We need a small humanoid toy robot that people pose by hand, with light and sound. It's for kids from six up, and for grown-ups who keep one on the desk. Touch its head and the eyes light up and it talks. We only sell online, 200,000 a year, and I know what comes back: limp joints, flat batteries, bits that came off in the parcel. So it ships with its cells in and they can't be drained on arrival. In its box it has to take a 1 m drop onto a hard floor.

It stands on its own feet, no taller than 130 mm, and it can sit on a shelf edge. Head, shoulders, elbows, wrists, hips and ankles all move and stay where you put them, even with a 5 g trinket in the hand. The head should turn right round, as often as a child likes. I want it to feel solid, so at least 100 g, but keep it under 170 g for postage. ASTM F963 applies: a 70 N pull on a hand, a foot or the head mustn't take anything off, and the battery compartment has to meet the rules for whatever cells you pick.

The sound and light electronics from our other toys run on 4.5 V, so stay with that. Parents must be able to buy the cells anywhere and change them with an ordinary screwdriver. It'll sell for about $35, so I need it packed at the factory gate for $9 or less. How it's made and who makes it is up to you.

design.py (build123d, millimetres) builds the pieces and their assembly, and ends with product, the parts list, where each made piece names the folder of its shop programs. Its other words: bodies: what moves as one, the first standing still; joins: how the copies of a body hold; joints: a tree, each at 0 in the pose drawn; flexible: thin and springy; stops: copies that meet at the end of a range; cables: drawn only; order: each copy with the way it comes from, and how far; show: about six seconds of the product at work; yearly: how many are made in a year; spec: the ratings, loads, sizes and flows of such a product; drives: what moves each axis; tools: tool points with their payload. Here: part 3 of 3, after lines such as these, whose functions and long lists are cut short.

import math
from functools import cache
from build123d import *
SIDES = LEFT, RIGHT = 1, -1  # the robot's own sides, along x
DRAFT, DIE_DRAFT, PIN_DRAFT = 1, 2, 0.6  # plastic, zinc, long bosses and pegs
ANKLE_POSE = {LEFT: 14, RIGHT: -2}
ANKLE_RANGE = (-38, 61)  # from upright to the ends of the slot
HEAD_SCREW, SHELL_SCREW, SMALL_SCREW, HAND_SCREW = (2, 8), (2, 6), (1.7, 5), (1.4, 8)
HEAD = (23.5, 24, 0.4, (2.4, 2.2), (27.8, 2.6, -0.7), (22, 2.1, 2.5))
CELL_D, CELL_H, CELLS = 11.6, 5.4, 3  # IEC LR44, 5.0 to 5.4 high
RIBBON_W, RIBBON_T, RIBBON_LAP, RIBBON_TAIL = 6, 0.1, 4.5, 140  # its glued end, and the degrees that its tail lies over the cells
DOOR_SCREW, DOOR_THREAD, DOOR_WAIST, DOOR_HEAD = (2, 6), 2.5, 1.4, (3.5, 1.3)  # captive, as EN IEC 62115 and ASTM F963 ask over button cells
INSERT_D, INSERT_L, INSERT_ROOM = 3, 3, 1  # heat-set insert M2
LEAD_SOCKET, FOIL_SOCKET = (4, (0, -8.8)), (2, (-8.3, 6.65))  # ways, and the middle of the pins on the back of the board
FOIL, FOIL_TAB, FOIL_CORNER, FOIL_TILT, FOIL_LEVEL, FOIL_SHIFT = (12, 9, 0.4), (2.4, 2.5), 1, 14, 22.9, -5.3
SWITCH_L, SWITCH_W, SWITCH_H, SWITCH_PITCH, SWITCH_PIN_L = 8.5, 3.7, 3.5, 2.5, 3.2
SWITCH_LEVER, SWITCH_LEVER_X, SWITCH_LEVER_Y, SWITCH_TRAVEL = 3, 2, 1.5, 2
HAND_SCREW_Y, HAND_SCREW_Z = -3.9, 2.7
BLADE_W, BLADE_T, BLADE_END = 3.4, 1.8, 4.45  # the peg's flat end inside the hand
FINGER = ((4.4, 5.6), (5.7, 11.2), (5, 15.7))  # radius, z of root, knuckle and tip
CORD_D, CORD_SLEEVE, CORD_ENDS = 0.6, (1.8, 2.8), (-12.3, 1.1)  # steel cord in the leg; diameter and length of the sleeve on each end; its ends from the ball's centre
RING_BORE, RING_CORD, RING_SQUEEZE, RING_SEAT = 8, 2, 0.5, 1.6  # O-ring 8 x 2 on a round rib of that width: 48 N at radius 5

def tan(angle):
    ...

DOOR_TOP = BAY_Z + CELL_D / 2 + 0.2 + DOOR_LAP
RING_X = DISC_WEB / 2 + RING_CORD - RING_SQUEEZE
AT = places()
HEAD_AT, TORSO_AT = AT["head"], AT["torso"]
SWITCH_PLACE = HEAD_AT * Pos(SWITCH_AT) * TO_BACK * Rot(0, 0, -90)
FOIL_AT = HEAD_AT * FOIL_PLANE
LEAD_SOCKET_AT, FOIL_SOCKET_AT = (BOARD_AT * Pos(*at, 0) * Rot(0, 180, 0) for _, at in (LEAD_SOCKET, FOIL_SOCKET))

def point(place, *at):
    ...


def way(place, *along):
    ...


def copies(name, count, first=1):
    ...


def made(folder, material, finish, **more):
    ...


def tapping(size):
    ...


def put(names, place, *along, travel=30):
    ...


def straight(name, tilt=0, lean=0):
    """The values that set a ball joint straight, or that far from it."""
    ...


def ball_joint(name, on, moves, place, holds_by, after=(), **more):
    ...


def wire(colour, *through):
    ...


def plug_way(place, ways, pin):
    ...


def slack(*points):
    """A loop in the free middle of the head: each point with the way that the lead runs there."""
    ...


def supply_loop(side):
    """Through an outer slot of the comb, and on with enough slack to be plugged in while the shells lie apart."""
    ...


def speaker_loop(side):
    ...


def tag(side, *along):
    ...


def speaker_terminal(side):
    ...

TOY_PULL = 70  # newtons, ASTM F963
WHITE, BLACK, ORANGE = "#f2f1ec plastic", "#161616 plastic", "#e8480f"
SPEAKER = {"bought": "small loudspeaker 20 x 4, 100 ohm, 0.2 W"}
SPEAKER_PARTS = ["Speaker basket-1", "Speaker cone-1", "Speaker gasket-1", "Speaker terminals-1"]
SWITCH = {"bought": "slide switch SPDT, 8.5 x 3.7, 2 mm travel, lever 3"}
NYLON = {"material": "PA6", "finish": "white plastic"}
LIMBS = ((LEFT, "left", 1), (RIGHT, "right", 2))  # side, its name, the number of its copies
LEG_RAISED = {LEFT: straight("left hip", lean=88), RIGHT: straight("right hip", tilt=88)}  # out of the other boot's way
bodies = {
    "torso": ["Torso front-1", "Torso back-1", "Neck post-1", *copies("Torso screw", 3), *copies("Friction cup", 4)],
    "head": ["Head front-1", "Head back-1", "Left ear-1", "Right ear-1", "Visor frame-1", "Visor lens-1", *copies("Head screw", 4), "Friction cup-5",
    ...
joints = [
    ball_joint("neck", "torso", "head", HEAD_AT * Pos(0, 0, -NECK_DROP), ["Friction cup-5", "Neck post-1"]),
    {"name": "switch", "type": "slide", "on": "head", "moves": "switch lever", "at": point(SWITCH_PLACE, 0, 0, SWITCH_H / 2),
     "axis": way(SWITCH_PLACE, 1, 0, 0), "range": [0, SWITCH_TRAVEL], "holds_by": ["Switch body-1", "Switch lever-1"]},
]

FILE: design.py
joins = [
    ["Visor frame-1", "Head front-1", "stake"],  # five pegs; it traps the lens
    ["Head back-1", "Switch body-1", "stake"],  # two lugs take the thumb's push
    ["Door insert-1", "Head back-1", "press"],  # heat-set
    *[[f"{name} socket-1", "Board-1", "solder"] for name in ("Lead", "Foil")], *[[f"{name} plug-1", f"{name} socket-1", "press"] for name in ("Lead", "Foil")],
    ["Eye mask-1", "Head front-1", "glue"], ["Eye diffuser-1", "Eye mask-1", "glue"], ["Touch foil-1", "Head front-1", "glue"], ["Pull ribbon-1", "Head back-1", "glue"],  # self-adhesive
    ["Speaker gasket-1", "Head back-1", "glue"],  # hot melt
    *[[contact, "Head back-1", "press"] for contact in copies("Cell contact", 2)],  # only the barbs bite
]
stops = []
order = [
    {"group": "back of head", "steps": [
        {"put": ["Head back-1"]},
        put("Door insert-1", HEAD_AT, 0, 1, 0),
        put(copies("Cell contact", 2), HEAD_AT, 0, 1, 0),
        put(["Switch body-1", "Switch lever-1"], HEAD_AT, 0, -1, 0),
        put(SPEAKER_PARTS, HEAD_AT, 0, -1, 0),  # then the four leads of the plug are soldered on, and laid in the comb
        put("Friction cup-5", HEAD_AT, 0, -1, 0),
        put("Neck post-1", HEAD_AT, 0, -1, 0)]},  # its ball clicks into the cup
    {"group": "board", "steps": [{"put": ["Board-1"]}, put(["Lead socket-1", "Foil socket-1"], HEAD_AT, 0, 1, 0)]},
    {"group": "head", "steps": [
        {"put": ["Head front-1"]},
        put("Visor lens-1", HEAD_AT, 0, -1, 0),
        put("Visor frame-1", HEAD_AT, 0, -1, 0),
        {"put": ["Touch foil-1"], "path": [[3 * v for v in way(FOIL_AT, 0, 0, -1)], [30 * v for v in way(HEAD_AT, 0, 1, 0)]]},
        put("Eye mask-1", HEAD_AT, 0, 1, 0),
        put("Eye diffuser-1", HEAD_AT, 0, 1, 0),
        put("@board", HEAD_AT, 0, 1, 0),
        put(copies("Board screw", 2), HEAD_AT, 0, 1, 0),
        put("Foil plug-1", HEAD_AT, 0, 1, 0),
        put("Left ear-1", HEAD_AT, LEFT * tan(DRAFT), 1, 0, travel=45),
        put("Right ear-1", HEAD_AT, RIGHT * tan(DRAFT), 1, 0, travel=45),
        put("Lead plug-1", HEAD_AT, 0, 1, 0),
        put("@back of head", HEAD_AT, 0, 1, 0, travel=45),
        put(copies("Head screw", 4), HEAD_AT, 0, 1, 0, travel=45),
        put("Pull ribbon-1", HEAD_AT, 0, 1, 0),
        *[put(name, HEAD_AT, 0, 1, 0) for name in copies("Cell", CELLS)],
        {**put("Cell door-1", HEAD_AT, 0, 1, 0), "turn": {"at": point(HEAD_AT, 0, HEAD[5][0], DOOR_TOP), "axis": way(HEAD_AT, 1, 0, 0), "angle": 30}},
        put("Door screw-1", HEAD_AT, 0, 1, 0)]},
]
for side, name, n in LIMBS:
    outer, inner = f"{name.title()} boot outer-1", f"{name.title()} boot inner-1"
    elbow, boot = AT["forearm", side], AT["boot", side]
    bodies |= {
        f"{name} upper arm": [f"Upper arm-{n}"],
        f"{name} forearm": [f"Forearm-{n}", f"Elbow socket-{n}", f"Elbow cup-{n}"],
        f"{name} hand": [f"Hand fingers-{n}", f"Hand thumb-{n}", f"Wrist peg-{n}", f"Hand screw-{n}"],
        f"{name} leg": [f"Leg-{n}", f"Leg cord-{n}"],
        f"{name} boot": [outer, inner, f"Friction ring-{n}", *copies("Boot screw", 2, 2 * n - 1)],
    }
    ankle = [angle - ANKLE_POSE[side] for angle in ANKLE_RANGE]
    joints += [
        ball_joint(f"{name} shoulder", "torso", f"{name} upper arm", AT["arm", side] * Rot(0, 90, 0), [f"Friction cup-{n}", f"Upper arm-{n}"]),
        ball_joint(f"{name} elbow", f"{name} upper arm", f"{name} forearm", elbow, [f"Elbow cup-{n}", f"Upper arm-{n}"]),
        {"name": f"{name} wrist", "type": "hinge", "on": f"{name} forearm", "moves": f"{name} hand", "at": point(AT["hand", side]), "axis": way(elbow, 0, 0, 1),
         "holds_by": [f"Elbow cup-{n}", f"Wrist peg-{n}"]},
        ball_joint(f"{name} hip", "torso", f"{name} leg", AT["leg", side], [f"Friction cup-{n + 2}", f"Leg-{n}"], LEG_RAISED[-side], lifted=True),
        {"name": f"{name} ankle", "type": "hinge", "on": f"{name} leg", "moves": f"{name} boot", "at": point(boot), "axis": way(boot, 1, 0, 0), "range": ankle,
         "after": LEG_RAISED[-side] | straight(f"{name} hip"), "holds_by": [f"Friction ring-{n}", f"Leg-{n}"], "lifted": True},
    ]
    stops += [{"joint": f"{name} ankle", "at": angle, "between": [f"Leg-{n}", outer]} for angle in ankle]
    joins += [[f"Elbow socket-{n}", f"Upper arm-{n}", "snap"],  # the ball stays free to turn
              [f"Leg cord-{n}", f"Leg-{n}", "press"],  # moulded in: the acetal shrinks onto it
              [f"Elbow socket-{n}", f"Forearm-{n}", "glue"]]  # solvent cement; a pull on the hand goes through peg and jaws, not through it
    order += [
        {"group": f"{name} socket", "steps": [{"put": [f"Elbow socket-{n}"]}, *[put(f"{piece}-{n}", elbow, 0, 0, -1) for piece in ("Wrist peg", "Elbow cup")]]},
        {"group": f"{name} arm", "steps": [
            {"put": [f"Upper arm-{n}"]},
            put(f"Forearm-{n}", elbow, 0, 0, 1),
            put(f"@{name} socket", elbow, 0, 0, 1),  # with the elbow straight and the forearm 2 mm up the arm, where the jaws can spring; it is then drawn down over them
            *[put(f"{piece}-{n}", elbow, 0, 0, 1) for piece in ("Hand fingers", "Hand thumb")],
            put(f"Hand screw-{n}", AT["hand", side], 0, -1, 0)]},
        {"group": f"{name} disc", "steps": [
            {"put": [f"Leg cord-{n}"]},
            put(f"Leg-{n}", AT["leg", side], 0, 0, 1),  # moulded round the cord
            put(f"Friction ring-{n}", boot, side, 0, 0)]},
        {"group": f"{name} leg", "steps": [
            {"put": [outer]},
            *[put(piece, boot, -side, 0, 0) for piece in (f"@{name} disc", inner, copies("Boot screw", 2, 2 * n - 1))]]},
    ]
order += [{"put": ["Torso front-1"]}]  # face down: it grips the cups and the neck post, and each ball clicks into its cup
order += [put(piece, TORSO_AT, 0, 1, 0, travel=70) for piece in (
    copies("Friction cup", 4), "@left leg", "@right leg", "@left arm", "@right arm", "@head", "Torso back-1", copies("Torso screw", 3))]

product = {
    "name": "Poseable light-and-sound toy robot",
    "yearly": 200000,
    "pieces": {
        "Torso front": made("torso_front", "zinc", f"{ORANGE} paint"),
        "Torso back": made("torso_back", "zinc", f"{ORANGE} paint"),
        "Neck post": made("neck_post", "acetal (POM)", f"{ORANGE} plastic"),
        "Friction cup": made("friction_cup", "TPE", "grey rubber"),
        "Head front": made("head_front", "ABS", WHITE),
        "Head back": made("head_back", "ABS", WHITE, set=True),
        "Left ear": made("ear_left", "ABS", f"{ORANGE} plastic"),
        "Right ear": made("ear_right", "ABS", f"{ORANGE} plastic"),
        "Visor frame": made("visor_frame", "ABS", "#a8aaad paint", set=True),
        "Visor lens": made("visor_lens", "PC", "#050506 plastic"),  # smoke-tinted: black when unlit, but the eyes shine through
        "Eye mask": made("eye_mask", "PET", BLACK),
        "Eye diffuser": made("eye_diffuser", "PET", "clear"),  # frosted
        "Touch foil": made("touch_foil", "copper", "copper"),
        "Board": made("board", "FR4", "green"),
        "Cell contact": made("cell_contact", "stainless spring steel 301", "nickel", flexible=True),
        "Cell door": made("cell_door", "ABS", WHITE),
        "Upper arm": made("upper_arm", "acetal (POM)", BLACK),
        "Forearm": made("forearm", "ABS", WHITE),
        "Elbow socket": made("elbow_socket", "ABS", BLACK),
        "Elbow cup": made("elbow_cup", "TPE", "grey rubber"),
        "Wrist peg": made("wrist_peg", "acetal (POM)", BLACK),
        "Hand fingers": made("hand_fingers", "ABS", BLACK),
        "Hand thumb": made("hand_thumb", "ABS", BLACK),
        "Leg": made("leg", "acetal (POM)", BLACK),
        "Left boot outer": made("left_boot_outer", "zinc", f"{ORANGE} paint"),
        "Left boot inner": made("left_boot_inner", "zinc", f"{ORANGE} paint"),
        "Right boot outer": made("right_boot_outer", "zinc", f"{ORANGE} paint"),
        "Right boot inner": made("right_boot_inner", "zinc", f"{ORANGE} paint"),
        "Friction ring": {"bought": f"ORING {RING_BORE}x{RING_CORD}"},
        "Leg cord": {"bought": f"steel cord {CORD_D}, 7 x 7, with a sleeve {CORD_SLEEVE[0]} x {CORD_SLEEVE[1]} crimped on each end", "material": "steel", "finish": "zinc steel", "grams": 0.13, "flexible": True},
        "Torso screw": tapping(SHELL_SCREW),
        "Boot screw": tapping(SHELL_SCREW),
        "Head screw": tapping(HEAD_SCREW),
        "Board screw": tapping(SMALL_SCREW),
        "Door screw": {"bought": f"captive pan head screw M{DOOR_SCREW[0]} x {DOOR_SCREW[1]}, cross recess, waisted shank", "material": "steel", "finish": "nickel", "grams": 0.17,
                       "threads": [{"male": True, "d": DOOR_SCREW[0], "pitch": 0.4, "from": [0, 0, DOOR_THREAD - DOOR_SCREW[1]], "to": [0, 0, -DOOR_SCREW[1]]}]},
        "Door insert": {"bought": f"INSERT M{DOOR_SCREW[0]}x{INSERT_L}"},
        "Pull ribbon": {"bought": f"polyester ribbon {RIBBON_W} x {RIBBON_T}, cut to length", "material": "fabric", "finish": "red fabric", "grams": 0.02, "flexible": True},
        "Lead socket": {"bought": "keyed board socket, 1.25 mm pitch, 4 ways, 1 A (PicoBlade 53047-0410)", **NYLON, "grams": 0.1},
        "Lead plug": {"bought": "keyed crimp plug, 1.25 mm pitch, 4 ways, 1 A (PicoBlade 51021-0400)", **NYLON, "grams": 0.06},
        "Foil socket": {"bought": "keyed board socket, 1.25 mm pitch, 2 ways, 1 A (PicoBlade 53047-0210)", **NYLON, "grams": 0.06},
        "Foil plug": {"bought": "keyed crimp plug, 1.25 mm pitch, 2 ways, 1 A (PicoBlade 51021-0200)", **NYLON, "grams": 0.03},
        "Hand screw": tapping(HAND_SCREW),
        "Cell": {"bought": "alkaline button cell LR44 1.5 V", "material": "steel", "finish": "nickel", "grams": 1.9},
        "Speaker basket": {**SPEAKER, "material": "zinc steel", "finish": "zinc steel", "grams": 2.4},
        "Speaker cone": {**SPEAKER, "material": "paper or polyester film", "finish": "black", "grams": 0.08, "flexible": True},
        "Speaker gasket": {**SPEAKER, "material": "grey board", "finish": "grey", "grams": 0.04},
        "Speaker terminals": {**SPEAKER, "material": "epoxy board with solder pads", "finish": "green", "grams": 0.01},
        "Switch body": {**SWITCH, "material": "zinc steel", "finish": "zinc steel", "grams": 0.24},
        "Switch lever": {**SWITCH, "material": "pom", "finish": "black plastic", "grams": 0.04},
    },
    "bodies": bodies,
    "joins": joins,
    "joints": joints,
    "stops": stops,
    "drives": [],  # every joint is posed by hand and held by friction
    "tools": [{"on": f"Hand fingers-{n}", "at": point(AT["hand", side], 0, 0, FINGER[1][1]), "payload_kg": 0.005} for side, _, n in LIMBS],
    # One rail, all in the head: three LR44 cells (4.5 V, 9 to 18 ohm) feed the board through the slide switch and a transistor against reversed cells
    # (red leads, black back): about 19 mA while a sound plays, 34 mA on its peaks, and 3.3 V at least on tired cells. The cells' own resistance limits a short, so there is no fuse.
    # The voice chip drives the speaker, of 100 ohm to suit button cells, straight from its two PWM pins (two white leads), and lights both eye LEDs on the board.
    # The touch chip has a rail of its own behind a diode and a filter, and reads the foil under the forehead (yellow lead).
    # The four leads of the back shell end in one keyed plug, the foil's in another. No lead crosses a joint.
    "cables": [
        wire("red", tag(LEFT, 0, -1, 0), *slack(((12, -2.8, -3.3), (1, 0, 0.5))), (SWITCH_PLACE, (0, 0, 0.3 - SWITCH_PIN_L), (0, 0, 1))),
        wire("red", (SWITCH_PLACE, (SWITCH_PITCH, 0, 0.3 - SWITCH_PIN_L), (0, 0, -1)), *slack(((9, 1.4, 0.8), (-1, 0, 0))), *supply_loop(LEFT), plug_way(LEAD_SOCKET_AT, LEAD_SOCKET[0], 1)),
        wire("white", speaker_terminal(LEFT), *speaker_loop(LEFT), plug_way(LEAD_SOCKET_AT, LEAD_SOCKET[0], 2)),
        wire("white", speaker_terminal(RIGHT), *speaker_loop(RIGHT), plug_way(LEAD_SOCKET_AT, LEAD_SOCKET[0], 3)),
        wire("black", tag(RIGHT, -1, 0, 0), *slack(((-6.4, 1.4, -0.8), (1, 0.3, 0))), *supply_loop(RIGHT), plug_way(LEAD_SOCKET_AT, LEAD_SOCKET[0], 4)),
        wire("yellow", (FOIL_AT, (0, FOIL[1] / 2 + FOIL_TAB[1] / 2, -0.55), (0, 1, -0.6)), *slack(((-3.5, -0.6, 18.5), (-1, 0, -1)), ((-7, -1, 13.5), (-0.2, 0, -1))), plug_way(FOIL_SOCKET_AT, FOIL_SOCKET[0], 1)),
    ],
    "order": order,

    "show": [
        {"move": {"switch": SWITCH_TRAVEL}, "light": True, "seconds": 0.4},
        {"move": {"neck.lean": -20, "neck.turn": -35, "right shoulder.tilt": 15, "right shoulder.turn": -70, "right elbow.tilt": -7, "right elbow.lean": -30,
                  "right wrist": 90}, "seconds": 1},
        {"move": {"right elbow.lean": 8, "right wrist": -60, "left shoulder.lean": 27, "left shoulder.turn": 40, "left elbow.tilt": -8, "left elbow.lean": 15},
         "light": False, "seconds": 0.8},
        {"move": {"neck.turn": 35, "right elbow.lean": -30, "left elbow.lean": -15, "left wrist": 180}, "light": True, "seconds": 0.8},
        {"move": {"left hip.lean": 45, "left ankle": 20, "left shoulder.turn": 130, "right shoulder.turn": 10, "right elbow.lean": 0}, "seconds": 0.8},
        {"move": {"left hip.lean": 0, "left ankle": 0, "neck.turn": 0, "neck.tilt": 15}, "seconds": 0.6},
        {"move": {"right hip.tilt": 60, "right hip.turn": -15, "right ankle": 15, "left shoulder.turn": 0, "left wrist": 0}, "seconds": 0.8},
        {"move": {"right hip.tilt": 0, "right hip.turn": 0, "right ankle": 0, "neck.tilt": 0, "neck.lean": 0, "left shoulder.lean": 0, "left elbow.tilt": 0,
                  "left elbow.lean": 0, "right shoulder.tilt": 0, "right shoulder.turn": 0, "right elbow.tilt": 0, "right wrist": 0}, "seconds": 0.8},
    ],
    "spec": {"grams": 130, "volts": 4.5, "loads": [
        {"on": "Hand fingers-1", "newtons": TOY_PULL, "way": way(AT["hand", LEFT], 0, 0, 1), "at": point(AT["hand", LEFT], 0, BLADE_T, HAND_SCREW_Z)},
        {"on": "Left boot outer-1", "newtons": TOY_PULL, "way": way(AT["leg", LEFT], 0, 0, -1), "at": point(AT["boot", LEFT], RING_X, 0, 0)},
        {"on": "Head front-1", "newtons": TOY_PULL, "way": way(HEAD_AT, 0, 0, 1), "at": point(HEAD_AT, 0, -1, -HEAD[1] + 1)}]},
}
